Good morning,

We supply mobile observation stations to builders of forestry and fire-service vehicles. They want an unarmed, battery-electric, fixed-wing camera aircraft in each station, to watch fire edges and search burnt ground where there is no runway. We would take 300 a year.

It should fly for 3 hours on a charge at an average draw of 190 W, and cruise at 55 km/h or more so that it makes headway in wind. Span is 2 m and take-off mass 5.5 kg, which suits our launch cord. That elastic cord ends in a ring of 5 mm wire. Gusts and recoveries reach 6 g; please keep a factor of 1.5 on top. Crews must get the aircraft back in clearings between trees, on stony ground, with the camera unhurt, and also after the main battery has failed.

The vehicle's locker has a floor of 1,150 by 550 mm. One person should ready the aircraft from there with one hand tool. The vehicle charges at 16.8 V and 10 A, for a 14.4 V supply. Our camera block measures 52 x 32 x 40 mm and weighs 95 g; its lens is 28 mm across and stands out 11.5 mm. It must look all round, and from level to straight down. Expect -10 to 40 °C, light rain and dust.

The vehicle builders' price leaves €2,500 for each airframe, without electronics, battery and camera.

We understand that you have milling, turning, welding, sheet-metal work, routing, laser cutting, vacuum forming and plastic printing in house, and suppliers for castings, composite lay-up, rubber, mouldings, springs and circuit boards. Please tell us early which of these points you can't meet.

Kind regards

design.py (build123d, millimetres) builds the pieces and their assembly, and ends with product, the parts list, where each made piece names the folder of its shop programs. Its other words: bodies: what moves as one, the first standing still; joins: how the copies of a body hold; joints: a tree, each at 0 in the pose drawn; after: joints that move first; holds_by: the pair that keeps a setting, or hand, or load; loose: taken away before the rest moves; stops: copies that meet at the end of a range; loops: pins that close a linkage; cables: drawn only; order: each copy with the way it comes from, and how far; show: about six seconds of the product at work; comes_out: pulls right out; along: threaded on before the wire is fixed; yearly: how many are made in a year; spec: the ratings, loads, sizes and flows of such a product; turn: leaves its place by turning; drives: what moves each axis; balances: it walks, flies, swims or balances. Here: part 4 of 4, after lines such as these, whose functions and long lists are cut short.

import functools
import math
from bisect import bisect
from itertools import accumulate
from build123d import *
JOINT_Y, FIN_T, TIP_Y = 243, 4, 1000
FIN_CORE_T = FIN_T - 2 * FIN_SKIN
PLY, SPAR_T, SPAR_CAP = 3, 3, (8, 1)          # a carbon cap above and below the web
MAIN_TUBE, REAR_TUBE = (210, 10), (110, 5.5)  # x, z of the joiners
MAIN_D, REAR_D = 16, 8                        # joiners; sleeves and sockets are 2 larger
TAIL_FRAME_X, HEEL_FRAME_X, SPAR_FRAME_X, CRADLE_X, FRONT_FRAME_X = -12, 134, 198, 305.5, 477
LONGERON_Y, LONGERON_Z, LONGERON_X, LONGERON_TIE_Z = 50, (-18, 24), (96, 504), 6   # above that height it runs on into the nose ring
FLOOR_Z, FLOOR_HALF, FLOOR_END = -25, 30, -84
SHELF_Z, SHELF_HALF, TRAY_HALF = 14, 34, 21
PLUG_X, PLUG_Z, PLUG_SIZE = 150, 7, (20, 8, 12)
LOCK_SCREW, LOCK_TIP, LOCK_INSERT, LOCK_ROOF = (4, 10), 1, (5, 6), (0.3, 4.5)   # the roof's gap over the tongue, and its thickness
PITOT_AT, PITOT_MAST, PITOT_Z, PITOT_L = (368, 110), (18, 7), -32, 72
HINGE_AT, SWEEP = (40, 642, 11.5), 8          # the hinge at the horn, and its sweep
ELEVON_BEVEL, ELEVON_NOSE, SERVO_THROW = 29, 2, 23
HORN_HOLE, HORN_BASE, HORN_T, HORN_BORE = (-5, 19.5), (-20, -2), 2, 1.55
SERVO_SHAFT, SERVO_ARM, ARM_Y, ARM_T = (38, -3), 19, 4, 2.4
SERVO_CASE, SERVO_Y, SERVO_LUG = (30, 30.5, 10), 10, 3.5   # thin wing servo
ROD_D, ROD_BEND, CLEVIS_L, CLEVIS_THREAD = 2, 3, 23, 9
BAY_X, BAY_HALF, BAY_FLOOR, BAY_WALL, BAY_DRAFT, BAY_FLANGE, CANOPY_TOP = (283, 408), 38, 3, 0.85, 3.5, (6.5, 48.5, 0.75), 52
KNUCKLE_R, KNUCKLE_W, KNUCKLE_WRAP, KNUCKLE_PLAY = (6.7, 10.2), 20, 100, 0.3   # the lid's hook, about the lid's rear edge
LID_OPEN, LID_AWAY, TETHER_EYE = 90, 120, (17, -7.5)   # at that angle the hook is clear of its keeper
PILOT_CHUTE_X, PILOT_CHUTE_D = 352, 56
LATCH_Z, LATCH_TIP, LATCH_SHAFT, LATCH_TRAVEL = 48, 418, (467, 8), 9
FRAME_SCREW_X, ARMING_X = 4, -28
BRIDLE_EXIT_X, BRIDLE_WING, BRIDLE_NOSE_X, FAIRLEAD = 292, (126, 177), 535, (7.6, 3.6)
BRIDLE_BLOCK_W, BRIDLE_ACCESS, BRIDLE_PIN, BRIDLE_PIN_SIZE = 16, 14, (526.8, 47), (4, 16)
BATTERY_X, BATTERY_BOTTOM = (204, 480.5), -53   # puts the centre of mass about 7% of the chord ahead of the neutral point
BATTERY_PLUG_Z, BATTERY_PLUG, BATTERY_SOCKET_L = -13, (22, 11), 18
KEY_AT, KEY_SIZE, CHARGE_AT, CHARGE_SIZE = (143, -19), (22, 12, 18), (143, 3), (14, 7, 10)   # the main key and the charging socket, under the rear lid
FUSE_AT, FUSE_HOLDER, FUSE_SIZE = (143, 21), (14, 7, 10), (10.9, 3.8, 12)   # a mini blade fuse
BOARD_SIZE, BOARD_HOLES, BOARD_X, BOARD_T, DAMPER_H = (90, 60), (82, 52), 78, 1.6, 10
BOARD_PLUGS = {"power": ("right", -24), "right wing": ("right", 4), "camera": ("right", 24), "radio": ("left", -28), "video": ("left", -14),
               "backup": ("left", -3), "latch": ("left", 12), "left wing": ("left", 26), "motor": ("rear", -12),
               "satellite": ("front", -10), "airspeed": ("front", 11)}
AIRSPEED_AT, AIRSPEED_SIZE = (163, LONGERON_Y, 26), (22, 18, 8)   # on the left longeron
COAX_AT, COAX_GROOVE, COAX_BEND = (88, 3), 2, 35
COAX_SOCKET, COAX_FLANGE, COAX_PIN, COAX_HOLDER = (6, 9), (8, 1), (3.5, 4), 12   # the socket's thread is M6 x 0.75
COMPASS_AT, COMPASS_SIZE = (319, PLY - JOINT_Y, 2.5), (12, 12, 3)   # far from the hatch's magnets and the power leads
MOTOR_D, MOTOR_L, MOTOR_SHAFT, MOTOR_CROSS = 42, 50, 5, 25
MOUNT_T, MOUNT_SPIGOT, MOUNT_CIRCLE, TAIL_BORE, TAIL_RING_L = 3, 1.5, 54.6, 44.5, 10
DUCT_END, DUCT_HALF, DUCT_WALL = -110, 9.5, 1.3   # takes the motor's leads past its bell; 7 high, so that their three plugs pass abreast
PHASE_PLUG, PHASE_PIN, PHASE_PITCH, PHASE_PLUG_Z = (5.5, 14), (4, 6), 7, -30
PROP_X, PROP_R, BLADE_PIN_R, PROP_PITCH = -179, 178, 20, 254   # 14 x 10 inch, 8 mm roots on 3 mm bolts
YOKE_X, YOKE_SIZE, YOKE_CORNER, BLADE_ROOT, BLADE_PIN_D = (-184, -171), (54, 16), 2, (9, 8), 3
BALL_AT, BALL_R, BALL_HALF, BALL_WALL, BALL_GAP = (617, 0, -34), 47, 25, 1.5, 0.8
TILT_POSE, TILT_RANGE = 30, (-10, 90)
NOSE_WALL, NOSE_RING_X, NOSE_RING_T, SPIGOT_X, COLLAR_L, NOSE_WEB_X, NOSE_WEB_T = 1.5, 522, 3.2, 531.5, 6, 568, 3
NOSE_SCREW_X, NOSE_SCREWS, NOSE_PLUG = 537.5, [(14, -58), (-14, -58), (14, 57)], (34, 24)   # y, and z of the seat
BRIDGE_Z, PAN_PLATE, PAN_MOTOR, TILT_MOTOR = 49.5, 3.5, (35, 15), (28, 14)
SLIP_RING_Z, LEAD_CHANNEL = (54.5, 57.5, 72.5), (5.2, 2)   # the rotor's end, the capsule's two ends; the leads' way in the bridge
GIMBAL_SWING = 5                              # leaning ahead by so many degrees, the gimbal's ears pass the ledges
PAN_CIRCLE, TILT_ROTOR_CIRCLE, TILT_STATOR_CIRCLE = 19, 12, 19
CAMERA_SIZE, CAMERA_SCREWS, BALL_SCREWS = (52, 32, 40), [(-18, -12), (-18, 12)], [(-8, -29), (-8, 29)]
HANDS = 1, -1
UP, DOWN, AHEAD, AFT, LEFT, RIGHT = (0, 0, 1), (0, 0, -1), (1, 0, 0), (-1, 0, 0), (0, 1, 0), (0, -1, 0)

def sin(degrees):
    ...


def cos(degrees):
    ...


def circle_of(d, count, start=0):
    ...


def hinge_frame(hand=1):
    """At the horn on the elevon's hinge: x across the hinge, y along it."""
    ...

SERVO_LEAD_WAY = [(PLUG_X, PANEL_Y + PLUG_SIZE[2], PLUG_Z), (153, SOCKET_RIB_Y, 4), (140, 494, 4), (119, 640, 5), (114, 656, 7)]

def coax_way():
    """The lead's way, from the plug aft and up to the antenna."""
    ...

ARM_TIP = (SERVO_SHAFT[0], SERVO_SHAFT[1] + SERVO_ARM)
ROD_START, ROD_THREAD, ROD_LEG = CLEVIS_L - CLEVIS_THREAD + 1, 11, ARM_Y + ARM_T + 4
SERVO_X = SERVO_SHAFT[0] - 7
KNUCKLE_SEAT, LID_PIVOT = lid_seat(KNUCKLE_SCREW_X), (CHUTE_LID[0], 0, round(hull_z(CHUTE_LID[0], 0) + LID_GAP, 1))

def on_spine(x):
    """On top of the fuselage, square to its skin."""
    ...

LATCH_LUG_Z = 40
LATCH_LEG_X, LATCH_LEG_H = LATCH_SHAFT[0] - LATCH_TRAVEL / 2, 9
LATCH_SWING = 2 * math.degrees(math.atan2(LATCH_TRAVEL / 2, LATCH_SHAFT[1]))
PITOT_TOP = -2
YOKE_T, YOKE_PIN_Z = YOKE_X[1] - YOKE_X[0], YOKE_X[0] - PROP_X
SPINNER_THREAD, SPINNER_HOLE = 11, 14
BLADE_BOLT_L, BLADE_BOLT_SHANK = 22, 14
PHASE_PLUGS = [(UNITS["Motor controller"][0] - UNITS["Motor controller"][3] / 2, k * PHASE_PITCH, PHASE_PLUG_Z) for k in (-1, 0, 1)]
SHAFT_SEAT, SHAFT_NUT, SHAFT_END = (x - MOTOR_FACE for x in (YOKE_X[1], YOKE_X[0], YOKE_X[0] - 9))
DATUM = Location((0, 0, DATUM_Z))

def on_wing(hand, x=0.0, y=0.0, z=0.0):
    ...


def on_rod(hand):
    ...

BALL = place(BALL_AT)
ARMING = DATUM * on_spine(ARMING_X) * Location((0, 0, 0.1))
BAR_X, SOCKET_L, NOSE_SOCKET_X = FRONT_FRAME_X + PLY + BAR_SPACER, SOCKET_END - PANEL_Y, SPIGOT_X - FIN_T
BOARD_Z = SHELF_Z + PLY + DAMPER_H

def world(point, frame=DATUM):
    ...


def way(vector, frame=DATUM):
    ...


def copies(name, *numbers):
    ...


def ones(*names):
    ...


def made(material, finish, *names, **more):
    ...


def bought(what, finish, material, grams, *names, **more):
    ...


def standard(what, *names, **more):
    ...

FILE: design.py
def tapped(d, spots, z0, z1, male=False):
    return [{"male": male, "d": d, "pitch": {2: 0.4, 3: 0.5, 4: 0.7, 5: 0.8}[d], "from": [round(x, 3), round(y, 3), z0], "to": [round(x, 3), round(y, 3), z1]} for x, y in spots]


def thread(d, start, end, male=False):
    return [{**tapped(d, [(0, 0)], 0, 0, male)[0], "from": list(start), "to": list(end)}]


WHITE, BLACK, CARBON, NYLON = "#e6eaf4 paint", "black plastic", "#1c1c1e plastic", "light grey plastic"
ELEVON_SERVO = "thin wing servo 30 x 10 x 30.5 with potentiometer and arm, 6 V, 0.51 N m"
LATCH_SERVO = "metal-gear micro servo 23 x 12 x 27 with potentiometer and slotted arm, 4.8 to 8.4 V, 0.5 N m"
MAIN_MOTOR = "brushless outrunner motor 4250, 600 rpm/V, 14.4 V, 800 W, with two ball bearings"
PAN_UNIT = "brushless gimbal motor 35 x 15, 12 V, hollow shaft, with bearings and magnetic encoder"
TILT_UNIT = "brushless gimbal motor 28 x 14, 12 V, with bearings and magnetic encoder"

SLIP_RING, ARMING_UNIT = "capsule slip ring 12.5, 12 ways, 2 A", "arming switch with pull pin, 14.4 V, closed only while the pin is out"
KEY_UNIT = "XT90 2+2 anti-spark panel socket with loop key, 90 A"
CORES = [f"{side} {end} core" for side in ("Left", "Right") for end in ("front", "rear", "tip")]
FUSE_UNIT = "panel holder with a mini blade fuse, 15 A, 32 V"
PIECES = {
    **made("ASA", WHITE, "Upper shell", "Lower shell", "Left upper skin", "Left lower skin", "Right upper skin", "Right lower skin", "Nose shell"),
    **made("ASA", "white plastic", "Bay liner"),
    **made("plywood", "birch", "Tail frame", "Spar frame", "Front frame", "Longeron", "Centre rib", "Joint rib", "Avionics shelf", "Equipment floor",
           "Heel frame", "Battery cradle", "Battery tray", "Root spar", "Spar", "Hinge web", "Root rib", "Socket rib", "Elevon root rib",
           "Tip rib", "Socket stop", "Nose frame", "Battery rail", "Battery stop"),
    **made("plywood", WHITE, "Fin", "Fin skin"),
    **made("PA12", WHITE, "Left elevon", "Right elevon", "Left servo cover", "Right servo cover", "Rear lid", "Parachute lid", "Left scoop", "Right scoop", "Tail cover"),
    **made("PA12", NYLON, "Lock block", "Tail ring", "Nose ring", "Pitot base", "Left servo frame", "Right servo frame", "Hatch frame", "Nose collar",
           "Bridle block", "Lid keeper", "Latch bracket", "Latch carrier", "Lid hook", "Latch lug", "Gimbal frame", "Bump stop", "Heel block", "Tail hatch frame"),
    **made("PA12", "black paint", "Pan bridge", "Motor cheek", "Bearing cheek", "Left ball half", "Right ball half", "Hook shoe"),
    **made("phenolic laminate", "#262220 plastic", "Horn"),
    **made("foam", "dark grey foam", "Battery pad", "Tray pad"),
    **made("foam", "black foam", "Skid"),
    **made("foam", "white foam", *CORES, "Fin core"),
    **made("stainless steel 304", "stainless steel", "Latch pin"),
    **made("stainless steel 304", "blackened steel", "Launch hook"),
    **made("stainless steel 304", "stainless steel", "Pushrod", threads=thread(2, (ROD_START, 0, 0), (ROD_START + ROD_THREAD, 0, 0), True)),
    **made("aluminium 6061-T6", "aluminium", "Battery bar", "Lock tongue"),
    **made("aluminium 6061-T6", "black anodised aluminium", "Motor mount"),
    **made("aluminium 6061-T6", "black anodised aluminium", "Propeller yoke", threads=thread(4, (0, YOKE_SIZE[1] / 2, -YOKE_T / 2), (0, MOTOR_SHAFT / 2, -YOKE_T / 2))),
    **made("aluminium 6061-T6", "black anodised aluminium", "Spinner", threads=tapped(5, [(0, 0)], 0, SPINNER_THREAD)),
    **made("FR4", "green", "Autopilot board"),
    **bought("carbon tube 18 x 16, 486 long", CARBON, "carbon fibre", 40, "Main sleeve"),
    **bought("carbon tube 10 x 8, 486 long", CARBON, "carbon fibre", 21, "Rear sleeve"),
    **bought("carbon tube 18 x 16, 156 long", CARBON, "carbon fibre", 13, "Main socket"),
    **bought("carbon tube 10 x 8, 156 long", CARBON, "carbon fibre", 7, "Rear socket"),
    **bought("carbon joiner tube 16 x 13, 804 long, ground", CARBON, "carbon fibre", 82, "Main joiner"),
    **bought("carbon joiner tube 8 x 6, 804 long, ground", CARBON, "carbon fibre", 26, "Rear joiner"),
    **bought("self-adhesive foam pad 16 x 1.5", "dark grey foam", "foam", 0.1, "Main joiner pad"),
    **bought("self-adhesive foam pad 8 x 1.5", "dark grey foam", "foam", 0.03, "Rear joiner pad"),
    **bought("aluminium spacer 7 x 3.2 x 4", "aluminium", "aluminium", 0.3, "Bar spacer"),
    **bought("propeller bolt M3 x 22, 12.9, with 14 mm of plain shank", "blackened steel", "steel", 1.7, "Blade bolt",
             threads=tapped(BLADE_PIN_D, [(0, 0)], -BLADE_BOLT_L, -BLADE_BOLT_SHANK, True)),
    **bought("pultruded carbon strip 8 x 1, 666 long", CARBON, "carbon fibre", 8.3, "Upper spar cap", "Lower spar cap"),
    **bought("glass seam tape 0.2 x 30, laid in epoxy", "#dfe6d8 plastic", "fabric", 6, "Left nose tape", "Right nose tape", flexible=True),
    **bought("glass seam tape 0.2 x 40, laid in epoxy", "#dfe6d8 plastic", "fabric", 2.5, "Left centre tape", "Right centre tape", flexible=True),
    **bought("aramid hinge tape 0.3 x 18", WHITE, "fabric", 2, "Left hinge tape", "Right hinge tape", flexible=True),
    **bought("self-adhesive EPDM foam tape 2 x 1.5", "dark grey foam", "foam", 0.2, "Lid gasket"),
    **bought("brass tube 3 x 2.1, 20 long", "brass", "brass", 0.6, "Latch bush"),
    **bought("keyed blind-mate socket in a floating panel holder, 8 ways, 3 A", "green plastic", "PA6", 3, "Wing socket", "Nose socket"),
    **bought("keyed blind-mate panel plug, 8 ways, 3 A", "green plastic", "PA6", 3, "Wing plug", "Nose plug"),
    **bought(ELEVON_SERVO, "red anodised aluminium", "aluminium", 20, "Elevon servo"),
    **bought(ELEVON_SERVO, BLACK, "PA6", 3, "Elevon servo arm"),
    **bought("clevis M2 x 23", "brass", "brass", 1.5, "Clevis", threads=thread(2, (CLEVIS_L, 0, 0), (CLEVIS_L - CLEVIS_THREAD, 0, 0))),
    **bought("push-on rod keeper clip 2 mm", BLACK, "PA6", 0.1, "Rod keeper"),
    **bought(LATCH_SERVO, BLACK, "aluminium", 19, "Latch servo"),
    **bought(LATCH_SERVO, "white plastic", "PA6", 1, "Latch servo arm"),
    **bought("parachute 1.75 m with lines, slider and swivel, packed", "orange fabric", "fabric", 170, "Parachute"),
    **bought("spring-loaded pilot chute 0.45 m, 15 N when packed, with 1.5 m of line to the canopy's crown", "orange fabric", "fabric", 25, "Pilot chute"),
    **bought("lithium-ion battery pack 4S12P, 14.4 V 42 Ah, with protection, thermistor, pull strap and XT90 plug", "blue plastic", "cells", 2350, "Battery"),
    **bought("XT90 anti-spark socket in a floating panel holder, 90 A", "yellow plastic", "PA6", 8, "Battery socket"),
    **bought(KEY_UNIT, "yellow plastic", "PA6", 8, "Key socket"),
    **bought(KEY_UNIT, "red plastic", "PA6", 10, "Main key"),
    **bought("XT30 2+2 panel socket, 15 A", "yellow plastic", "PA6", 2, "Charging socket"),
    **bought("silicone dust cap for an XT30 2+2 socket", "black rubber", "silicone", 0.7, "Charging cap"),
    **bought(FUSE_UNIT, BLACK, "PA6", 2, "Fuse holder"),
    **bought(FUSE_UNIT, "blue plastic", "PA6", 0.5, "Charging fuse"),
    **bought("bullet plug 4 mm, sleeved, 70 A", "brass", "brass", 1.5, "Phase plug"),
    **bought("solid-state contactor 100 A, 14.4 V, with pre-charge and enable loop", BLACK, "aluminium", 20, "Motor contactor"),
    **bought("lithium-polymer backup battery 7.4 V 0.3 Ah with protection and thermistor", "silver plastic", "cells", 18, "Backup battery"),
    **bought("brushless motor controller 80 A, 14.4 V, with brake", BLACK, "aluminium", 65, "Motor controller"),
    **bought("power module with current shunt and 80 A fuse, 14.4 V", BLACK, "PA6", 20, "Power module"),
    **bought("command radio modem 5 V 2 W", "aluminium", "aluminium", 22, "Command radio"),
    **bought("video transmitter 12 V 5 W", "aluminium", "aluminium", 35, "Video transmitter"),
    **bought("satellite receiver 5 V 0.3 W, with a port for the compass", BLACK, "ABS", 20, "Satellite receiver"),
    **bought("compass module 5 V", "green plastic", "FR4", 1.5, "Compass"),
    **bought("differential airspeed sensor 5 V", BLACK, "ABS", 4, "Airspeed sensor"),
    **bought("flat dipole antenna 76 x 10", WHITE, "FR4", 3, "Antenna"),
    **bought("blind-mate coaxial plug, 50 ohm, floating by 0.5 in a round holder", "brass", "brass", 1.5, "Antenna plug"),
    **bought("blind-mate coaxial bulkhead socket, 50 ohm, M6 x 0.75", "brass", "brass", 1.8, "Antenna socket",
             threads=[{"male": True, "d": COAX_SOCKET[0], "pitch": 0.75, "from": [0, 0, -COAX_SOCKET[1]], "to": [0, 0, -1]}]),
    **bought("cone-point set screw ISO 4027 M4 x 10, 45H", "blackened steel", "steel", 0.7, "Lock screw, locking patch",
             threads=tapped(LOCK_SCREW[0], [(0, 0)], -LOCK_SCREW[1], (LOCK_TIP - LOCK_SCREW[0]) / 2, True)),
    **bought("pitot-static probe, L-shaped", "aluminium", "aluminium", 9, "Pitot probe"),
    **bought(ARMING_UNIT, NYLON, "PA6", 3, "Arming switch"),
    **bought(ARMING_UNIT, "#7a2018 plastic", "PA6", 0.5, "Arming pin"),
    **bought("tee nut M3", "zinc steel", "steel", 1, "Tee nut", threads=tapped(3, [(0, 0)], PLY - 0.2, -1)),
    **bought("rubber damper 8 x 10 with two M3 steel inserts", "black rubber", "rubber", 1.2, "Board damper",
             threads=tapped(3, [(0, 0)], 0, 4) + tapped(3, [(0, 0)], DAMPER_H, DAMPER_H - 4)),
    **bought(MAIN_MOTOR, "black anodised aluminium", "steel", 125, "Motor stator", threads=tapped(3, circle_of(MOTOR_CROSS, 4), 0, 6)),
    **bought(MAIN_MOTOR, "steel", "steel", 80, "Motor rotor", threads=tapped(5, [(0, 0)], SHAFT_END, SHAFT_NUT + 1.5, True)),
    **bought("folding propeller blade 14 x 10, glass-filled nylon, 8 mm root", "#141416 plastic", "PA6-GF30", 10, "Propeller blade"),
    **bought("gimbal controller 12 V 5 W, two axes", BLACK, "FR4", 8, "Gimbal controller"),
    **bought("rubber grommet 6 x 3 with brass eyelet", "black rubber", "rubber", 0.5, "Grommet"),
    **bought(PAN_UNIT, "black anodised aluminium", "steel", 26, "Pan stator", threads=tapped(2, circle_of(PAN_CIRCLE, 3, 60), PAN_MOTOR[1], PAN_MOTOR[1] - 3.6)),
    **bought(PAN_UNIT, "black anodised aluminium", "steel", 18, "Pan rotor", threads=tapped(2, circle_of(PAN_CIRCLE, 4, 45), 0, 3.6)),
    **bought(TILT_UNIT, "black anodised aluminium", "steel", 18, "Tilt stator", threads=tapped(2, circle_of(TILT_STATOR_CIRCLE, 3, -30), TILT_MOTOR[1], TILT_MOTOR[1] - 3.6)),
    **bought(TILT_UNIT, "black anodised aluminium", "steel", 12, "Tilt rotor", threads=tapped(2, circle_of(TILT_ROTOR_CIRCLE, 3, -90), 0, 3.6)),
    **bought(SLIP_RING, BLACK, "PA6", 4, "Slip ring"),
    **bought(SLIP_RING, BLACK, "PA6", 2, "Slip ring rotor"),
    **bought("zoom camera block 12 V 3 W with inertial sensor", "dark grey plastic", "aluminium", 95, "Camera",
             threads=[t for x, z in CAMERA_SCREWS for t in thread(2, (x, -CAMERA_SIZE[1] / 2, z), (x, 4 - CAMERA_SIZE[1] / 2, z))]),
    **bought("optical window 34 x 2", "clear", "glass", 4.5, "Window"),
    **standard("BEARING 6801", "Tilt bearing outer ring", "Tilt bearing inner ring"),
    **standard("MAGNET 8x3", "Lid magnet", "Frame magnet"),
    **standard("INSERT M3x4", "Tail insert", "Nose insert"), **standard("INSERT M4x6", "Lock insert"),
    **standard("ISO2338 1.5x5", "Clevis pin"), **standard("ISO2338 4x16", "Bridle pin"), **standard("ISO2338 3x20", "Hook pin"),
    **standard("ISO4032 M2", "Clevis nut"), **standard("ISO4035 M6x0.75", "Antenna nut"), **standard("ISO10511 M3", "Blade nut"), **standard("ISO7089 M3", "Grommet washer"),
    **standard("ISO4026 M4x5", "Set screw, thread lock"), **standard("ISO4762 M2x5", "Tilt rotor screw, thread lock"),
    **standard("ISO4762 M2x6", "Pan stator screw, thread lock", "Pan rotor screw, thread lock", "Tilt stator screw, thread lock", "Camera screw, thread lock", finish="blackened steel"),
    **standard("ISO7380 M3x5", "Board screw, thread lock"), **standard("ISO7380 M3x6", "Damper screw, thread lock"),
    **standard("ISO7380 M3x8", "Nose screw, locking patch"), **standard("ISO7380 M3x12", "Bar screw, locking patch"),
    **standard("ISO7380 M3x8", "Mount screw, thread lock", finish="blackened steel"), **standard("ISO7380 M3x10", "Motor screw, thread lock", finish="blackened steel"),
    **standard("TAPPING 2.2x6.5", "Cover screw", "Servo screw", "Lid screw", "Latch screw"), **standard("TAPPING 2.9x9.5", "Frame screw", "Lid hook screw", "Carrier screw"),
    **standard("TAPPING 2.2x9.5", "Cheek screw", "Tail cover screw"),
    **standard("TAPPING 2.9x13", "Ball screw"), **standard("TAPPING 2.9x16", "Grommet screw"),
}


def joined(how, piece, *others):
    return [[piece, other, how] for other in others]


def put(pieces, come=None, travel=40, frame=DATUM, **more):
    step = {"put": [pieces] if isinstance(pieces, str) else pieces, **more}
    return {**step, "from": way(come, frame), "travel": travel} if come else step


def group(name, *steps):
    return {"group": name, "steps": list(steps)}


def lead(d, finish, start, points, end, bodies=("frame", "frame"), frame=DATUM):
    """A cable that leaves its first point along start and reaches its last along end."""
    p = [Vector(q) for q in points]
    ways = [start, *((c - b).normalized() * (b - a).length + (b - a).normalized() * (c - b).length for a, b, c in zip(p, p[1:], p[2:])), end]
    return {"d": d, "finish": finish, "through": [[bodies[q is p[-1]], world(q, frame), way(w, frame)] for q, w in zip(p, ways)]}


def cores(d, finishes, across, start, points, end, *more):
    """Single cores that lie side by side."""
    shift = lambda k: Vector(across) * d * (k - (len(finishes) - 1) / 2)
    return [lead(d, finish, start, [Vector(p) + shift(k) for p in points], end, *more) for k, finish in enumerate(finishes)]


def from_board(name, *points):
    """The way out of one of the board's sockets, and the points from its mouth on."""
    edge, along = BOARD_PLUGS[name]
    out = {"left": LEFT, "right": RIGHT, "rear": AFT, "front": AHEAD}[edge]
    x, y = (out[0] * BOARD_SIZE[0] / 2, along) if out[0] else (along, out[1] * BOARD_SIZE[1] / 2)
    return out, [(BOARD_X + x, y, BOARD_Z + BOARD_T + 2.4), *points]


RED, GREY, CORD = "red rubber", "black rubber", "#7c8290 rubber"
PAIR, PHASES, SERVO_LEAD = (RED, GREY), (RED, "yellow rubber", GREY), ("white rubber", RED, GREY)


def panel(hand):
    """What a wing panel adds to the product."""
    n, side = (1, "left") if hand > 0 else (2, "right")
    one = lambda name: f"{name}-{n}"
    upper, lower, elevon, tape, frame, cover, seam, front, rear, outer = (f"{side.title()} {name}-1" for name in (
        "upper skin", "lower skin", "elevon", "hinge tape", "servo frame", "servo cover", "nose tape", "front core", "rear core", "tip core"))
    inner, spar, top_cap, bottom_cap, web, rib = (one(name) for name in ("Root spar", "Spar", "Upper spar cap", "Lower spar cap", "Hinge web", "Socket rib"))
    root, ends, stops, here = one("Root rib"), [one("Elevon root rib"), one("Tip rib")], copies("Socket stop", n, n + 2), on_wing(hand)
    pads = [one("Main joiner pad"), one("Rear joiner pad")]
    out, inward, across, swept = (0, hand, 0), (0, -hand, 0), way(LEFT, here), (-sin(SWEEP), hand * cos(SWEEP), 0)
    tip, hole, shaft = (world((x, 0, z), here) for x, z in (ARM_TIP, HORN_HOLE, SERVO_SHAFT))
    servo_end = (hinge_frame() * Location((SERVO_X + SERVO_CASE[0], SERVO_Y + 4, SERVO_SHAFT[1]))).position
    return {
        "bodies": {f"{side} elevon": [elevon, one("Horn")], f"{side} servo": [one("Elevon servo arm")],
                   f"{side} rod": [one(name) for name in ("Pushrod", "Clevis", "Clevis nut", "Clevis pin", "Rod keeper")]},
        # The skins are bonded with an elastic adhesive, at 30 C, while they lie in their forming tools, which hold them in line
        "joins": [*joined("glue", lower, upper, root, rib, *ends, bottom_cap, web, frame, front, rear, outer, seam),
                  *joined("glue", upper, root, rib, *ends, top_cap, tape, front, rear, outer, seam),
                  *joined("glue", root, one("Main socket"), one("Rear socket"), one("Lock tongue"), one("Wing plug")),
                  *joined("glue", rib, one("Main socket"), one("Rear socket"), *stops), *joined("glue", elevon, tape, one("Horn")),
                  *joined("glue", inner, root, rib, spar, top_cap, bottom_cap), *joined("glue", spar, rib, top_cap, bottom_cap),
                  *joined("glue", web, tape, rear), *joined("glue", seam, front, outer),
                  *([pad, stop, "glue"] for pad, stop in zip(pads, stops)), [one("Rod keeper"), one("Pushrod"), "clamp"],
                  [one("Clevis pin"), one("Clevis"), "press"]],   # the pin is riveted in one sprung leaf of the clevis and snaps into the other
        "joints": [{"name": f"{side} servo", "type": "hinge", "on": "frame", "moves": f"{side} servo", "at": shaft, "axis": across, "range": [-SERVO_THROW, SERVO_THROW]},
                   {"name": f"{side} rod", "type": "hinge", "on": f"{side} servo", "moves": f"{side} rod", "at": tip, "axis": across},
                   {"name": f"{side} elevon", "type": "hinge", "on": "frame", "moves": f"{side} elevon", "at": world((0, 0, 0), here), "axis": across, "flexes": tape}],
        "loops": [{"between": [f"{side} rod", f"{side} elevon"], "at": hole, "axis": across}],
        "drives": [{"joint": f"{side} servo", "by": [one("Elevon servo"), one("Elevon servo arm")], "rated": 0.2, "peak": 0.51, "speed": 500}],
        "cables": cores(1.2, SERVO_LEAD, UP, out, [(x, hand * y, z) for x, y, z in (*SERVO_LEAD_WAY, servo_end)], way(AFT, here)),
        "order": [group(f"{side} root", put(root), put(one("Lock tongue"), out), put(one("Wing plug"), inward)),
                  group(f"{side} flap", put(elevon), put(tape, UP), put(one("Horn"), UP)),
                  group(f"{side} nose", put(front), put(seam, AHEAD), put(outer, AFT, 60)),
                  group(f"{side} actuator", put(cover), put([one("Elevon servo"), one("Elevon servo arm")], UP), put(copies("Servo screw", 2 * n - 1, 2 * n), UP)),
                  group(f"{side} rod", put(one("Pushrod")), *(put(one(name), AFT, 20, on_rod(hand)) for name in ("Clevis nut", "Clevis"))),
                  group(f"{side} frame", put(inner), put(rib, swept), put(spar, swept), put(bottom_cap, DOWN), put(top_cap, UP), put(f"@{side} root", inward),
                        put([one("Main socket"), one("Rear socket")], inward, SOCKET_L + 10), put(pads, out, 10), put(stops, UP), put(f"@{side} nose", UP, 50), put(rear, UP, 50)),
                  group(f"{side} panel", put(lower), put(f"@{side} frame", UP, 50), put(ends, UP), put([web, frame], UP),
                        put(f"@{side} flap", UP), put(upper, UP, 60), put(f"@{side} actuator", DOWN, 60), put(copies("Cover screw", *range(4 * n - 3, 4 * n + 1)), DOWN),
                        put(f"@{side} rod", inward, 20, here, turn={"at": tip, "axis": across, "angle": 25}),
                        put(one("Clevis pin"), inward, 10, here), put(one("Rod keeper"), out, 10, here))]}


def of_panels(key):
    return [item for hand in HANDS for item in panel(hand)[key]]


FOUR, THREE = (1, 2, 3, 4), (1, 2, 3)
BULKHEADS, CENTRE_RIBS = ones("Tail frame", "Spar frame", "Front frame"), copies("Centre rib", 1, 2) + copies("Joint rib", 1, 2)
FLOOR_UNITS = ones("Motor controller", "Power module", "Motor contactor", "Command radio", "Video transmitter")
SHELF_UNITS, RINGS = ones("Satellite receiver", "Backup battery"), ones("Tail ring", "Nose ring")
CENTRE_TAPES = ones("Left centre tape", "Right centre tape")
JOINS = [
    *joined("glue", "Lower shell-1", "Upper shell-1", *BULKHEADS, *CENTRE_RIBS, *RINGS, *CENTRE_TAPES, *copies("Skid", 1, 2), *ones("Hook shoe", "Pitot base", "Left scoop", "Right scoop")),
    *joined("glue", "Heel frame-1", *copies("Longeron", 1, 2), *ones("Lower shell", "Heel block", "Avionics shelf", "Equipment floor", "Key socket")),
    *joined("glue", "Heel block-1", "Lower shell-1", "Spar frame-1"), ["Skid-1", "Skid-2", "glue"], ["Lower shell-1", "Tail hatch frame-1", "glue"],
    *joined("glue", "Nose ring-1", *copies("Longeron", 1, 2), "Bridle pin-1"), *joined("glue", "Battery tray-1", *copies("Tray pad", *THREE)),
    *joined("glue", "Upper shell-1", *BULKHEADS, *CENTRE_RIBS, *RINGS, *CENTRE_TAPES, *ones("Hatch frame", "Bay liner", "Lid keeper", "Latch bracket", "Arming switch")),
    *joined("glue", "Spar frame-1", *copies("Longeron", 1, 2), *ones("Avionics shelf", "Equipment floor", "Battery tray", "Battery socket", "Battery stop")),
    *joined("glue", "Battery cradle-1", "Lower shell-1", "Battery tray-1", *copies("Longeron", 1, 2)),
    *joined("glue", "Front frame-1", *copies("Longeron", 1, 2), "Battery tray-1", *copies("Tee nut", 1, 2)),
    *joined("glue", "Avionics shelf-1", "Key socket-1", "Charging socket-1", "Fuse holder-1"),
    ["Charging cap-1", "Charging socket-1", "press"], *joined("press", "Motor controller-1", *copies("Phase plug", *THREE)),
    *joined("glue", "Tail frame-1", "Avionics shelf-1", "Equipment floor-1"),
    *(join for sleeve in ones("Main sleeve", "Rear sleeve") for join in joined("glue", sleeve, *CENTRE_RIBS, *copies("Longeron", 1, 2))),
    *([f"{piece}-{n}", f"{rib}-{n}", "glue"] for piece, rib in (("Wing socket", "Joint rib"), ("Lock block", "Joint rib"), ("Antenna", "Fin skin"), ("Antenna plug", "Fin"),
                                                                 ("Battery rail", "Longeron")) for n in (1, 2)),
    *(join for n in (1, 2) for skin in copies("Fin skin", n, n + 2) for join in joined("glue", skin, f"Fin-{n}", f"Fin core-{n}")),   # epoxy, pressed flat in a vacuum bag
    *(join for n in (1, 2) for join in joined("glue", f"Bridle block-{n}", "Rear sleeve-1", "Upper shell-1")),
    # The electronic units stick on hook-and-loop tape, and pull off for changing
    *joined("glue", "Equipment floor-1", *FLOOR_UNITS), *joined("glue", "Avionics shelf-1", *SHELF_UNITS),
    ["Joint rib-2", "Compass-1", "glue"], ["Longeron-1", "Airspeed sensor-1", "glue"], ["Nose frame-1", "Gimbal controller-1", "glue"],
    *joined("glue", "Hook shoe-1", "Launch hook-1", *copies("Hook pin", 1, 2)), ["Pitot base-1", "Pitot probe-1", "glue"],
    *joined("glue", "Battery bar-1", "Battery pad-1", *copies("Bar spacer", 1, 2)),
    *joined("glue", "Rear lid-1", "Lid gasket-1", *copies("Lid magnet", 1, 2)), *joined("glue", "Hatch frame-1", *copies("Frame magnet", 1, 2)),
    *([f"Lid magnet-{n}", f"Frame magnet-{n}", "magnet"] for n in (1, 2)),
    ["Latch bush-1", "Latch bracket-1", "glue"], ["Parachute-1", "Bay liner-1", "rests"], ["Pilot chute-1", "Parachute-1", "rests"],
    # The knurled inserts are melted in
    *joined("press", "Tail ring-1", *copies("Tail insert", *FOUR)), *joined("press", "Nose collar-1", *copies("Nose insert", *THREE)),
    *([f"Lock block-{n}", f"Lock insert-{n}", "press"] for n in (1, 2)),
    ["Nose ring-1", "Nose socket-1", "glue"], *joined("glue", "Nose collar-1", "Nose shell-1", "Nose plug-1"), *joined("glue", "Nose shell-1", "Nose frame-1", "Bump stop-1"),
    ["Slip ring-1", "Gimbal frame-1", "glue"], ["Slip ring rotor-1", "Pan bridge-1", "glue"],
    *joined("glue", "Right ball half-1", "Tilt bearing inner ring-1", "Window-1"),
    *of_panels("joins")]

# The parachute's bridle, 1.6 mm Dyneema of 2.5 kN, lies on the skin: one leg to the pin in the nose ring, one round the rear sleeve in each centre wing.
# From the swivel to its fairlead the front leg is 345 long and each rear one 350: the aircraft hangs level across and 3 degrees nose up.
# When the latch is drawn, the pilot chute's spring lifts the lid into the wind. The lid rolls off its keeper and trails from the pilot chute's crown on 0.3 m of tether,
# beyond the canopy and its lines. Both chutes stay drawn in their bay
SWIVEL = (296, -28, CANOPY_TOP + 1)


def hitch(hand):
    """Down the fairlead and round the rear sleeve."""
    (x, y), (tx, tz), r = BRIDLE_WING, REAR_TUBE, REAR_D / 2 + 1.9
    return [(x, hand * y, 18), (x - 1.5, hand * y, 12), *((tx + r * cos(a), hand * y, tz + r * sin(a)) for a in (70, 140, 210, 280)), (x - 6, hand * y, 7)]


BRIDLE = [[SWIVEL, (294, -38, 59), (294, -45.5, 57), (294, -54.5, 49.5), (298, -60, 43), (312, -64, 38.5), (344, -69.5, 35), (392, -72.5, 29), (428, -71, 22.5),
           (457, -66.5, 26.5), (474, -61, 36), (484, -52, 47), (496, -46.5, 51), (513, -46, 50), (530, -37.5, 54), (536, -22.5, 59), (535, -7, 62), (BRIDLE_NOSE_X, 0, 58), (533.5, 0, 53),
           *((BRIDLE_PIN[0] + 2.9 * cos(a), 0, BRIDLE_PIN[1] + 2.9 * sin(a)) for a in (110, 190, 270, 350))],
          [SWIVEL, (308, -20, 53), (313, -2, 53), (307, 4, 53), (301, -4, 55), (291, -24, 56), (290, -38, 59), (290, -45.5, 57), (290, -54.5, 49.5), (285, -61, 42), (266, -72, 34),
           (247, -90, 32.5), (226, -88, 31), (204, -80, 29), (177, -84, 26), (148, -119, 22), (129, -155, 20), (126, -171, 21), *hitch(-1)],
          [SWIVEL, (294, 0, 53), (292, 30, 54), (292, 38, 59), (292, 45.5, 57), (292, 54.5, 49.5), (291, 63, 39), (288, 78, 34), (280, 120, 32.5), (270, 149, 31.5), (256, 140, 31.5),
           (229, 131, 30.5), (195, 140, 28), (161, 156, 24.5), (140, 168, 21.5), (132, 173, 21.5), *hitch(1)]]


TETHER = [(PILOT_CHUTE_X - PILOT_CHUTE_D / 2, 0, 62), (312, 8, 59), (300, 14, 60), (289, 15, 65), (280, 15, 66), (272, 15, 65.5), (265.5, 14, 61),
          (LID_PIVOT[0] + TETHER_EYE[0], KNUCKLE_W / 2, LID_PIVOT[2] + TETHER_EYE[1])]


def fin_lead(hand):
    y = hand * (JOINT_Y + FIN_T / 2) + (FIN_CORE_T - COAX_GROOVE) / 2
    plug, (_, bend, *rest) = (COAX_AT[0] - COAX_HOLDER / 2, COAX_AT[1]), coax_way()
    return lead(1.8, "white rubber", AFT, [(x, y, z) for x, z in (plug, *((at, bend[1]) for at in (bend[0] + 40, bend[0] + 10)), bend, *rest)], UP)


# Supply rails
#   14.4 V, 50 A at peak: battery, socket, main key, power module (shunt, fuse), contactor, motor controller, three phases to the motor; 12 AWG
#   14.4 V, 4 A: power module to the autopilot board, with the sensed current
#   5 V, 2 A, from the board: processor and its sensors, command radio, satellite receiver with the compass behind it, airspeed sensor
#   6 V, 3 A, from the board: both elevon servos through the wing plugs, each behind a 2 A fuse of its own
#   7.4 V, 1.5 A: backup battery, main key, board. It feeds the latch servo (1 A) through a diode and no regulator, and if the main battery fails the 5 V rail (0.5 A).
#     The 6 V stage is off under 9.3 V and the 12 V stage under 10.5, so elevons, camera and video never draw on it.
#     A second diode feeds the latch from the 6 V rail, and the processor reads the latch's voltage
#   16.8 V, 10 A from the charger: charging socket, 16 AWG, 15 A fuse beside it, 12 AWG to the battery's socket
#   12 V, 2 A, from the board: video transmitter; through the nose plug the gimbal controller, which drives the pan motor and reads its encoder,
#     and through the slip ring the tilt motor, its encoder and the camera
# The main key, under the rear lid, parts both batteries from all loads; it goes in last and comes out first.
# Both are charged through the socket beside it, which stays live and so has its fuse and a cap.
# The arming pin, while it is in, opens the contactor's enable loop and so cuts the motor's supply; a broken lead does the same.
# Each lead has a plug at its unit and slack to draw the unit out; thin leads of several cores are drawn as one
KEY_Z, CHARGE_Z, PHASE_Z = SHELF_Z + 2 * PLY - KEY_SIZE[2], SHELF_Z + 2 * PLY - CHARGE_SIZE[2], -TAIL_BORE / 2 - DUCT_WALL - 3
SOCKET_BACK = BATTERY_X[0] - 1 - BATTERY_SOCKET_L
CABLES = [
    lead(4.5, RED, AFT, [(SOCKET_BACK, -6.2, -13), (160, -13.5, -13), (KEY_AT[0], -13.5, KEY_Z)], UP),
    lead(4.5, RED, DOWN, [(KEY_AT[0], -24.5, KEY_Z), (128, -22, -13), (115, -20, -13)], AFT),
    lead(4.5, GREY, AFT, [(SOCKET_BACK, -1.7, -13), (150, -5, -16), (115, -10, -15)], AFT),
    *cores(4.5, PAIR, LEFT, AFT, [(85, -15, -13), (67, -15, -13)], AFT),
    *cores(4.5, PAIR, LEFT, AFT, [(23, -8, -14), (7, -3, -24), (-9, 0, -34.5), (-13, 0, -34.5)], AFT),
    *(lead(4.5, finish, AFT, [(x - PHASE_PLUG[1], y, z), *((at, 4.5 * y / PHASE_PITCH, PHASE_Z) for at in (DUCT_END - 2, -125, -140, -154)), (-161, 4.5 * y / PHASE_PITCH, -20.5)], (-1, 0, 1.6))
      for finish, (x, y, z) in zip(PHASES, PHASE_PLUGS)),
    lead(4.5, RED, AFT, [(SOCKET_BACK, 5.9, -13), (163, 15, -10), (FUSE_AT[0], FUSE_AT[1] - 4, CHARGE_Z)], UP),
    lead(3, RED, DOWN, [(FUSE_AT[0], FUSE_AT[1] + 4, CHARGE_Z), (141, 15, -4), (CHARGE_AT[0], CHARGE_AT[1] + 2, CHARGE_Z)], UP),
    lead(3, GREY, AFT, [(SOCKET_BACK, 2.1, -13), (160, 1, -8), (CHARGE_AT[0], CHARGE_AT[1] - 3, CHARGE_Z)], UP),
    lead(3, RED, *from_board("power", (56, -42, 22), (66, -43, -4), (86, -40, -13), (98, -27, -13)), LEFT),
    lead(2, GREY, *from_board("motor", (16, -12, 24), (9, -12, 10), (-6, -12, 1), (-20, -11, -2), (-32, -9, FLOOR_Z)), DOWN),
    lead(1.6, GREY, UP, [(32, -12, -8), (18, -2, 4), (9, 4, 17), (2, 4, 27), (-14, 2, 26), (-26.2, 0, 32.6)], UP),
    lead(2.4, GREY, *from_board("radio", (50, 42, 22), (46, 42, -5), (44, 29, -15)), RIGHT),
    lead(2.4, GREY, *from_board("video", (65, 42, 22), (74, 42, -5), (84, 29, -15)), RIGHT),
    lead(2, RED, *from_board("backup", (82, 40, 27), (112, 40, 19), (125, 33, 3), (130, 4, -4), (135.5, -12, -5), (KEY_AT[0] - 3, KEY_AT[1], KEY_Z)), UP),
    lead(2, RED, LEFT, [(180, 28, 23), (180, 39, 17), (174, 34, 6), (154, -8, -3), (KEY_AT[0] + 3, KEY_AT[1], KEY_Z)], UP),
    lead(1.6, RED, LEFT, [(170, 28, 23), (170, 38, 17), (165, 32, 6), (152, 11, 4), (CHARGE_AT[0] + 1, CHARGE_AT[1] + 5.5, CHARGE_Z)], UP),
    *cores(1.2, SERVO_LEAD, UP, *from_board("latch", (99, 39, 32), (150, 34, 37), (200, 33, 35), (235, 42, 30), (270, 47, 28), (410, 47, 28), (455, 32, 29), (470, LATCH_SHAFT[1] + 6, 29)), RIGHT),
    *cores(1.2, SERVO_LEAD, UP, *from_board("left wing", (111, 43, 28), (135, 44, 18), (146, 47, 10), (149, 58, 8), (150, 136, 7), (PLUG_X, JOINT_Y - PLUG_SIZE[2], PLUG_Z)), LEFT),
    *cores(1.2, SERVO_LEAD, UP, *from_board("right wing", (90, -44, 27), (135, -44, 18), (146, -47, 10), (149, -58, 8), (150, -136, 7), (PLUG_X, PLUG_SIZE[2] - JOINT_Y, PLUG_Z)), RIGHT),
    lead(2.4, GREY, *from_board("camera", (111, -39, 32), (150, -37, 35), (200, -33, 35), (235, -42, 30), (270, -47, 28), (410, -47, 28), (450, -32, 20), (490, 16, 20),
                                (NOSE_SOCKET_X - PLUG_SIZE[2], NOSE_PLUG[0] - 4, NOSE_PLUG[1])), AHEAD),
    lead(2.4, GREY, *from_board("satellite", (134, -6, 31), (152, -5, 35), (164, -8, 29)), DOWN),
    lead(1.6, GREY, RIGHT, [(175, -29, 23), (176, -41, 26), (180, -52, 27.5), (192, -69, 22), (210, -77, 21.5), (245, -110, 17), (262, -136, 17), (298, -226, 6),
                            (COMPASS_AT[0] - COMPASS_SIZE[0] / 2, COMPASS_AT[1] + 1.5, COMPASS_AT[2])], AHEAD),
    lead(2, GREY, *from_board("airspeed", (130, 20, 31), (135, 38, 29), (AIRSPEED_AT[0] - AIRSPEED_SIZE[0] / 2, LONGERON_Y - 4, AIRSPEED_AT[2])), AHEAD),
    lead(2, GREY, AHEAD, [(127, 14, -13), (150, 23, -13), (175, 34, -5), (185, 52, -4), (200, 58.5, -9), (217, 58.5, -8), (307, 58.5, -8), (FRONT_FRAME_X, 58.5, -8), (498, 58.5, -8), (508, 54, -3), (510, 45, 3), (507, 39, 17),
                          (NOSE_SOCKET_X - PLUG_SIZE[2], NOSE_PLUG[0] + 4, NOSE_PLUG[1])], AHEAD),
    lead(2, GREY, LEFT, [(58, 29, -18), (68, 52, -5), (78, 95, 2), (84, 136, 3), (COAX_AT[0], JOINT_Y - COAX_SOCKET[1], COAX_AT[1])], LEFT),
    lead(2, GREY, UP, [(90, 6, -8), (88, -4, 1), (84, -44, 1), (82, -95, 2), (84, -136, 3), (COAX_AT[0], COAX_SOCKET[1] - JOINT_Y, COAX_AT[1])], RIGHT),
    *(fin_lead(hand) for hand in HANDS),
    *(lead(2.5, "clear", UP, [(PITOT_AT[0] + x, PITOT_AT[1], PITOT_TOP), (352 + x, 104 + y, 15), (260, 84 + y, 22), (210, 75 + y, 21.5), (188 + x, 71 + y, 21.5), (169 + x, 60, 25),
                              (AIRSPEED_AT[0] + x, LONGERON_Y, 29)], RIGHT) for x, y in ((4.5, -2), (-4, 2))),

    lead(2.4, GREY, AHEAD, [(SPIGOT_X + PLUG_SIZE[2], *NOSE_PLUG), (553, 20, 22), (551, -20, 20), (NOSE_WEB_X - 6, -32, 16)], AHEAD),
    lead(2, GREY, UP, [(565, -27, 27), (558, -16, 40), (557, -7, 43), (568, -1.5, 43), (600, -1, 43), (611, 0, 43.2), (BALL_AT[0], 0, BALL_AT[2] + SLIP_RING_Z[2])], DOWN),
    *cores(0.8, PHASES, LEFT, UP, [(565, -32, 27), (556, -20, 39), (554, -4, 42), (568, 2, 43), (584, 2, 41), (591, 1, 35), (599.5, 0, 31.5)], AHEAD),
    lead(1.4, GREY, UP, [(565, -36, 27), (554, -22, 40), (553, -5, 45), (568, 0, 45.5), (583, -2, 42), (590, -3, 35), (600, -4, 31.5)], AHEAD),   # pan encoder
    *cores(0.8, PHASES, AHEAD, DOWN, [(-0.8, 1, SLIP_RING_Z[0]), (-0.8, 4.5, 51.2), (-0.8, 23.5, 51.2), (-0.8, 27.1, 47.5), (-0.8, 27.2, 33), (-0.8, 33, 22), (-0.8, 37, 14)], DOWN, ("pan", "pan"), BALL),
    lead(1.2, GREY, DOWN, [(1.4, 1, SLIP_RING_Z[0]), (1.4, 4.7, 51.2), (1.4, 23.3, 51.2), (1.4, 27.1, 47.4), (1.4, 27.2, 33), (2, 33, 22), (3, 37, 13.7)], DOWN, ("pan", "pan"), BALL),   # tilt encoder
    lead(1.2, GREY, DOWN, [(0, -1, SLIP_RING_Z[0]), (0, -4.7, 51.2), (0, -23.3, 51.2), (0, -27.1, 47.4), (0, -27.2, 33), (0, -35, 19), (0, -39, 7), (0, -34, 0), (0, -CAMERA_SIZE[1] / 2, 0)],
         LEFT, ("pan", "tilt"), BALL),
    *(lead(1.6, CORD, UP, leg, (1, 0, 1)) for leg in BRIDLE),
    lead(1, CORD, AFT, TETHER, RIGHT, ("frame", "lid")),
    lead(5, "#e8401c rubber", UP, [(-28.5, 0, 52.5), (-25, 0, 83), (-11, 0, 103), (10, 0, 104)], (1, 0, -0.3), ("arming pin", "arming pin")),
    lead(4, "white rubber", (1, 0, -0.3), [(10, 0, 104), (25, 0, 97)], (1, 0, -0.6), ("arming pin", "arming pin")),
    *of_panels("cables")]

ORDER = [
    group("shelf", put("Avionics shelf-1"), put(copies("Board damper", *FOUR) + SHELF_UNITS, UP), put(copies("Damper screw, thread lock", *FOUR), DOWN),
          put("Autopilot board-1", UP), put(copies("Board screw, thread lock", *FOUR), UP)),
    group("floor", put("Equipment floor-1"), put(FLOOR_UNITS[1:], UP)),
    group("front", put("Front frame-1"), put(copies("Tee nut", 1, 2), AFT)),
    group("nose ring", put("Nose ring-1"), put("Bridle pin-1", path=[[0, BRIDLE_PIN_SIZE[1] + 1, 0], [40, 0, 0]]), put("Nose socket-1", AHEAD)),
    group("frame", put("Spar frame-1"), put(copies("Longeron", 1, 2), AHEAD, 120),
          put(ones("Battery socket", "Battery tray", "Battery stop"), AHEAD), put("@front", AHEAD, 50), put("Battery cradle-1", DOWN, 90),
          put(copies("Battery rail", 1, 2), UP, 50), put(copies("Tray pad", *THREE), DOWN), put("@nose ring", AHEAD, 80), put("Heel block-1", AFT), put("Heel frame-1", AFT, 50),
          put("@floor", AFT, 70), put("@shelf", AFT, 70), put("Tail frame-1", AFT, 110), put(ones("Key socket", "Main key"), UP), put(ones("Fuse holder", "Charging fuse"), UP),
          put(ones("Charging socket", "Airspeed sensor"), UP), put("Charging cap-1", UP)),
    group("hook", put("Hook shoe-1"), put("Launch hook-1", DOWN), put(copies("Hook pin", 1, 2), LEFT)),
    group("tail ring", put("Tail ring-1"), put(copies("Tail insert", *FOUR), AFT)),
    group("latch guide", put("Latch bracket-1"), put("Latch bush-1", AHEAD)),
    group("latch", put("Latch carrier-1"), put(ones("Latch servo", "Latch servo arm"), UP), put(copies("Latch screw", 1, 2), UP), put("Latch pin-1", path=[[0, 0, -5.5], [-50, 0, 0]])),
    group("parachute lid", put("Parachute lid-1"), put(ones("Latch lug", "Lid hook"), DOWN), put(copies("Lid screw", 1, 2) + ones("Lid hook screw"), UP)),
    group("parachute", put("Parachute-1"), put("Pilot chute-1", UP)),
    group("hatch frame", put("Hatch frame-1"), put(copies("Frame magnet", 1, 2), UP)),
    group("top", put("Upper shell-1"), put("@hatch frame", DOWN, 80), put("Frame screw-1", UP, 20, on_spine(FRAME_SCREW_X)),
          put("Bay liner-1", DOWN, 80), put("Lid keeper-1", DOWN, 80), put("@latch guide", DOWN, 80), put(ones("Arming switch", "Arming pin"), UP, 30, ARMING)),
    group("rear lid", put("Rear lid-1"), put(copies("Lid magnet", 1, 2) + ones("Lid gasket"), DOWN)),
    group("motor", put("Motor mount-1"), put(ones("Motor stator", "Motor rotor"), AHEAD), put(copies("Motor screw, thread lock", *FOUR), AFT)),
    group("left half", put("Left ball half-1"), put(ones("Tilt stator", "Tilt rotor"), LEFT), put(copies("Tilt rotor screw, thread lock", *THREE), RIGHT)),
    group("pan", put(ones("Pan stator", "Pan rotor")), put("Pan bridge-1", DOWN), put(copies("Pan rotor screw, thread lock", *FOUR), DOWN), put("Gimbal frame-1", UP),
          put(copies("Pan stator screw, thread lock", *THREE), UP), put(ones("Slip ring", "Slip ring rotor"), UP)),
    group("gimbal", put("Right ball half-1"), put(ones("Camera", "Window"), LEFT), put(copies("Camera screw, thread lock", 1, 2), RIGHT), put("@left half", LEFT),
          put(copies("Ball screw", 1, 2), RIGHT), put("Motor cheek-1", LEFT), put(copies("Tilt stator screw, thread lock", *THREE), LEFT), put("@pan", UP),
          put(copies("Cheek screw", 1, 2), LEFT), put(ones("Tilt bearing outer ring", "Tilt bearing inner ring"), RIGHT), put("Bearing cheek-1", RIGHT),
          put(copies("Cheek screw", 3, 4), RIGHT)),
    group("collar", put("Nose collar-1"), put(copies("Nose insert", 1, 2), DOWN), put("Nose insert-3", UP), put("Nose plug-1", AFT)),
    group("nose", put("Nose shell-1"), put("Bump stop-1", AFT, 130), put("Nose frame-1", AFT), put(copies("Grommet", *FOUR) + ones("Gimbal controller"), AFT),
          put("@gimbal", DOWN, 130, turn={"at": world(BALL_AT), "axis": list(LEFT), "angle": GIMBAL_SWING}),
          put(copies("Grommet washer", *FOUR), AFT), put(copies("Grommet screw", *FOUR), AFT, 50), put("@collar", AFT)),
    group("bar", put("Battery bar-1"), put(["Battery pad-1", *copies("Bar spacer", 1, 2)], AFT)),
    *(group(f"lock {n}", put(f"Lock block-{n}"), put(f"Lock insert-{n}", DOWN)) for n in (1, 2)),
    *(group(f"fin {n}", put(f"Fin-{n}"), put([f"Fin core-{n}", f"Antenna plug-{n}"], LEFT), put(f"Fin skin-{n}", LEFT), put(f"Antenna-{n}", RIGHT), put(f"Fin skin-{n + 2}", RIGHT))
      for n in (1, 2)),
    *(group(f"joint rib {n}", put(f"Joint rib-{n}"), put(f"Antenna socket-{n}", (0, hand, 0)), put(f"Antenna nut-{n}", (0, -hand, 0))) for n, hand in zip((1, 2), HANDS)),
    *of_panels("order"),
    group("centre frame", put("@frame"), put(ones("Main sleeve", "Rear sleeve"), LEFT, 2 * JOINT_Y + 10),
          *(put(pieces, (0, hand, 0), 120) for n, hand in zip((1, 2), HANDS) for pieces in ([f"Centre rib-{n}", f"Bridle block-{n}"], f"@joint rib {n}")),
          *(put(tape, AHEAD) for tape in CENTRE_TAPES)),
    put("Lower shell-1"), put("Tail hatch frame-1", UP, 80), put("@centre frame", UP, 140), put("Pitot base-1", UP, 60), put("@lock 1", UP), put("@lock 2", UP), put("Compass-1", UP),
    put("Wing socket-1", LEFT), put("Wing socket-2", RIGHT), put("@tail ring", UP, 80),
    put("@top", UP, 100), put("@hook", DOWN), put(ones("Pitot probe", "Left scoop", "Right scoop", "Skid"), DOWN), put("Skid-2", DOWN),
    put("@rear lid", UP), put("@parachute", UP, 80), put("@parachute lid", UP, turn={"at": world(LID_PIVOT), "axis": list(RIGHT), "angle": LID_OPEN}),
    put("@latch", path=[[30, 0, 0], [0, 0, -56], [110, 0, 0]]), put(copies("Carrier screw", 1, 2), AHEAD, 110),
    put(FLOOR_UNITS[0], path=[[-6, 0, 0], [0, 0, -40]]), put("@motor", AFT, 70), put(copies("Mount screw, thread lock", *FOUR), AFT),
    put(copies("Phase plug", *THREE), path=[[-PHASE_PIN[1] - 0.5, 0, 0], [0, 0, -40]]), put("Tail cover-1", DOWN), put(copies("Tail cover screw", *FOUR), DOWN),
    put("Propeller yoke-1", AFT), put("Set screw, thread lock-1", DOWN), put("Spinner-1", AFT),
    put("Propeller blade-1", LEFT), put("Propeller blade-2", RIGHT), put("Blade bolt-1", UP), put("Blade bolt-2", DOWN), put("Blade nut-1", DOWN), put("Blade nut-2", UP),
    put("Battery-1", AHEAD, 390), put("@bar", path=[[28, 0, 0], [0, 0, 18], [60, 0, 0]]), put(copies("Bar screw, locking patch", 1, 2), AHEAD, 80),
    put("@nose", AHEAD), put(copies("Nose screw, locking patch", 1, 2), DOWN), put("Nose screw, locking patch-3", UP),
    put(ones("Main joiner", "Rear joiner"), LEFT, 660), put("@fin 1", LEFT, 170), put("@fin 2", RIGHT, 170),
    put("@left panel", LEFT, 170), put("@right panel", RIGHT, 170), put(copies("Lock screw, locking patch", 1, 2), DOWN)]


def hinge(name, on, point, axis, **more):
    return {"name": name, "type": "hinge", "on": on, "moves": name, "at": world(point), "axis": list(axis), **more}


BLADE_OPEN = 90
product = {
    "name": "Electric flying-wing camera UAV, fixed-wing aircraft",
    "yearly": 300,
    "balances": True,   # it flies: in the air the autopilot holds it level with the elevons, and only there does the propeller run. Without power it lies on its belly
    "pieces": PIECES,
    "bodies": {
        "frame": ["Lower shell-1"], **panel(1)["bodies"], **panel(-1)["bodies"],
        "propeller": ones("Motor rotor", "Propeller yoke", "Set screw, thread lock", "Spinner") + copies("Blade bolt", 1, 2) + copies("Blade nut", 1, 2),
        "left blade": ["Propeller blade-1"], "right blade": ["Propeller blade-2"],
        "pan": [*ones("Pan rotor", "Slip ring rotor", "Pan bridge", "Motor cheek", "Bearing cheek", "Tilt stator", "Tilt bearing outer ring"),
                *copies("Pan rotor screw, thread lock", *FOUR), *copies("Cheek screw", *FOUR), *copies("Tilt stator screw, thread lock", *THREE)],
        "tilt": [*ones("Tilt rotor", "Tilt bearing inner ring", "Left ball half", "Right ball half", "Camera", "Window"),
                 *copies("Tilt rotor screw, thread lock", *THREE), *copies("Ball screw", 1, 2), *copies("Camera screw, thread lock", 1, 2)],
        "latch servo": ["Latch servo arm-1"], "latch pin": ["Latch pin-1"], "lid": ones("Parachute lid", "Lid hook", "Lid hook screw", "Latch lug") + copies("Lid screw", 1, 2),
        "arming pin": ["Arming pin-1"]},
    "joins": JOINS,
    "joints": [
        *of_panels("joints"),
        hinge("propeller", "frame", (PROP_X, 0, 0), AFT),   # anticlockwise from behind, which tightens the spinner
        *(hinge(f"{side} blade", "propeller", (PROP_X, hand * BLADE_PIN_R, 0), (0, 0, -hand), range=[0, BLADE_OPEN], holds_by="load") for side, hand in zip(("left", "right"), HANDS)),
        hinge("pan", "frame", BALL_AT, UP),
        hinge("tilt", "pan", BALL_AT, LEFT, range=[end - TILT_POSE for end in TILT_RANGE]),
        hinge("latch servo", "frame", (*LATCH_SHAFT, LATCH_LUG_Z), UP, range=[0, int(LATCH_SWING)]),
        {"name": "latch pin", "type": "slide", "on": "frame", "moves": "latch pin", "at": world((LATCH_LEG_X, 0, LATCH_Z)), "axis": list(AHEAD), "range": [0, LATCH_TRAVEL]},
        {"name": "lid", "type": "turn-slide", "on": "frame", "moves": "lid", "at": world(LID_PIVOT), "axis": list(UP), "about": list(RIGHT),
         "range": {"turn": [0, LID_OPEN], "slide": [0, LID_AWAY]}, "after": {"latch servo": int(LATCH_SWING), "lid.turn": LID_OPEN},
         "comes_out": True, "holds_by": "load"},   # the wind carries it off
        {"name": "arming pin", "type": "slide", "on": "frame", "moves": "arming pin", "at": world((0, 0, 0), ARMING), "axis": way(UP, ARMING), "range": [0, 20], "loose": True}],
    "stops": [{"joint": f"{side} blade", "at": end, "between": [f"Propeller blade-{n}", stop]}
              for n, side in ((1, "left"), (2, "right")) for end, stop in ((0, "Spinner-1"), (BLADE_OPEN, "Propeller yoke-1"))],
    "loops": [*of_panels("loops"), {"between": ["latch servo", "latch pin"], "type": "slot", "at": world((LATCH_LEG_X, 0, LATCH_LUG_Z + 13)), "axis": list(UP),
                                    "along": way((LATCH_LEG_X - LATCH_SHAFT[0], -LATCH_SHAFT[1], 0))}],
    "drives": [*of_panels("drives"),
               {"joint": "propeller", "by": ones("Motor stator", "Motor rotor"), "rated": 0.5, "peak": 0.85, "speed": 45000},
               {"joint": "pan", "by": ones("Pan stator", "Pan rotor"), "rated": 0.05, "peak": 0.1, "speed": 120},
               {"joint": "tilt", "by": ones("Tilt stator", "Tilt rotor"), "rated": 0.025, "peak": 0.05, "speed": 120},
               {"joint": "latch servo", "by": ones("Latch servo", "Latch servo arm"), "rated": 0.2, "peak": 0.5, "speed": 500}],
    "cables": CABLES,
    "order": ORDER,
    "show": [{"move": {"left blade": BLADE_OPEN, "right blade": BLADE_OPEN, "propeller": 180}, "seconds": 0.7},
             {"move": {"propeller": 1260, "left servo": 20, "right servo": 20, "tilt": -30}, "seconds": 1, "steady": True},
             {"move": {"propeller": 2340, "left servo": -20, "pan": 90, "tilt": 20}, "seconds": 1, "steady": True},
             {"move": {"propeller": 3420, "left servo": 20, "right servo": -20, "pan": -90, "tilt": 55}, "seconds": 1.2, "steady": True},
             {"move": {"propeller": 3600, "left servo": 0, "right servo": 0, "pan": 0, "tilt": 0, "left blade": 0, "right blade": 0}, "seconds": 1},
             {"move": {"latch servo": int(LATCH_SWING)}, "seconds": 0.4},
             {"move": {"lid.turn": LID_OPEN}, "seconds": 0.5},
             {"move": {"lid.slide": LID_AWAY}, "seconds": 0.4}],
    "spec": {"grams": 5500, "size": [None, 2 * TIP_Y, None], "volts": 14.4, "watts": 190, "run_hours": 3, "use": "outdoor", "rpm": 7500},
}
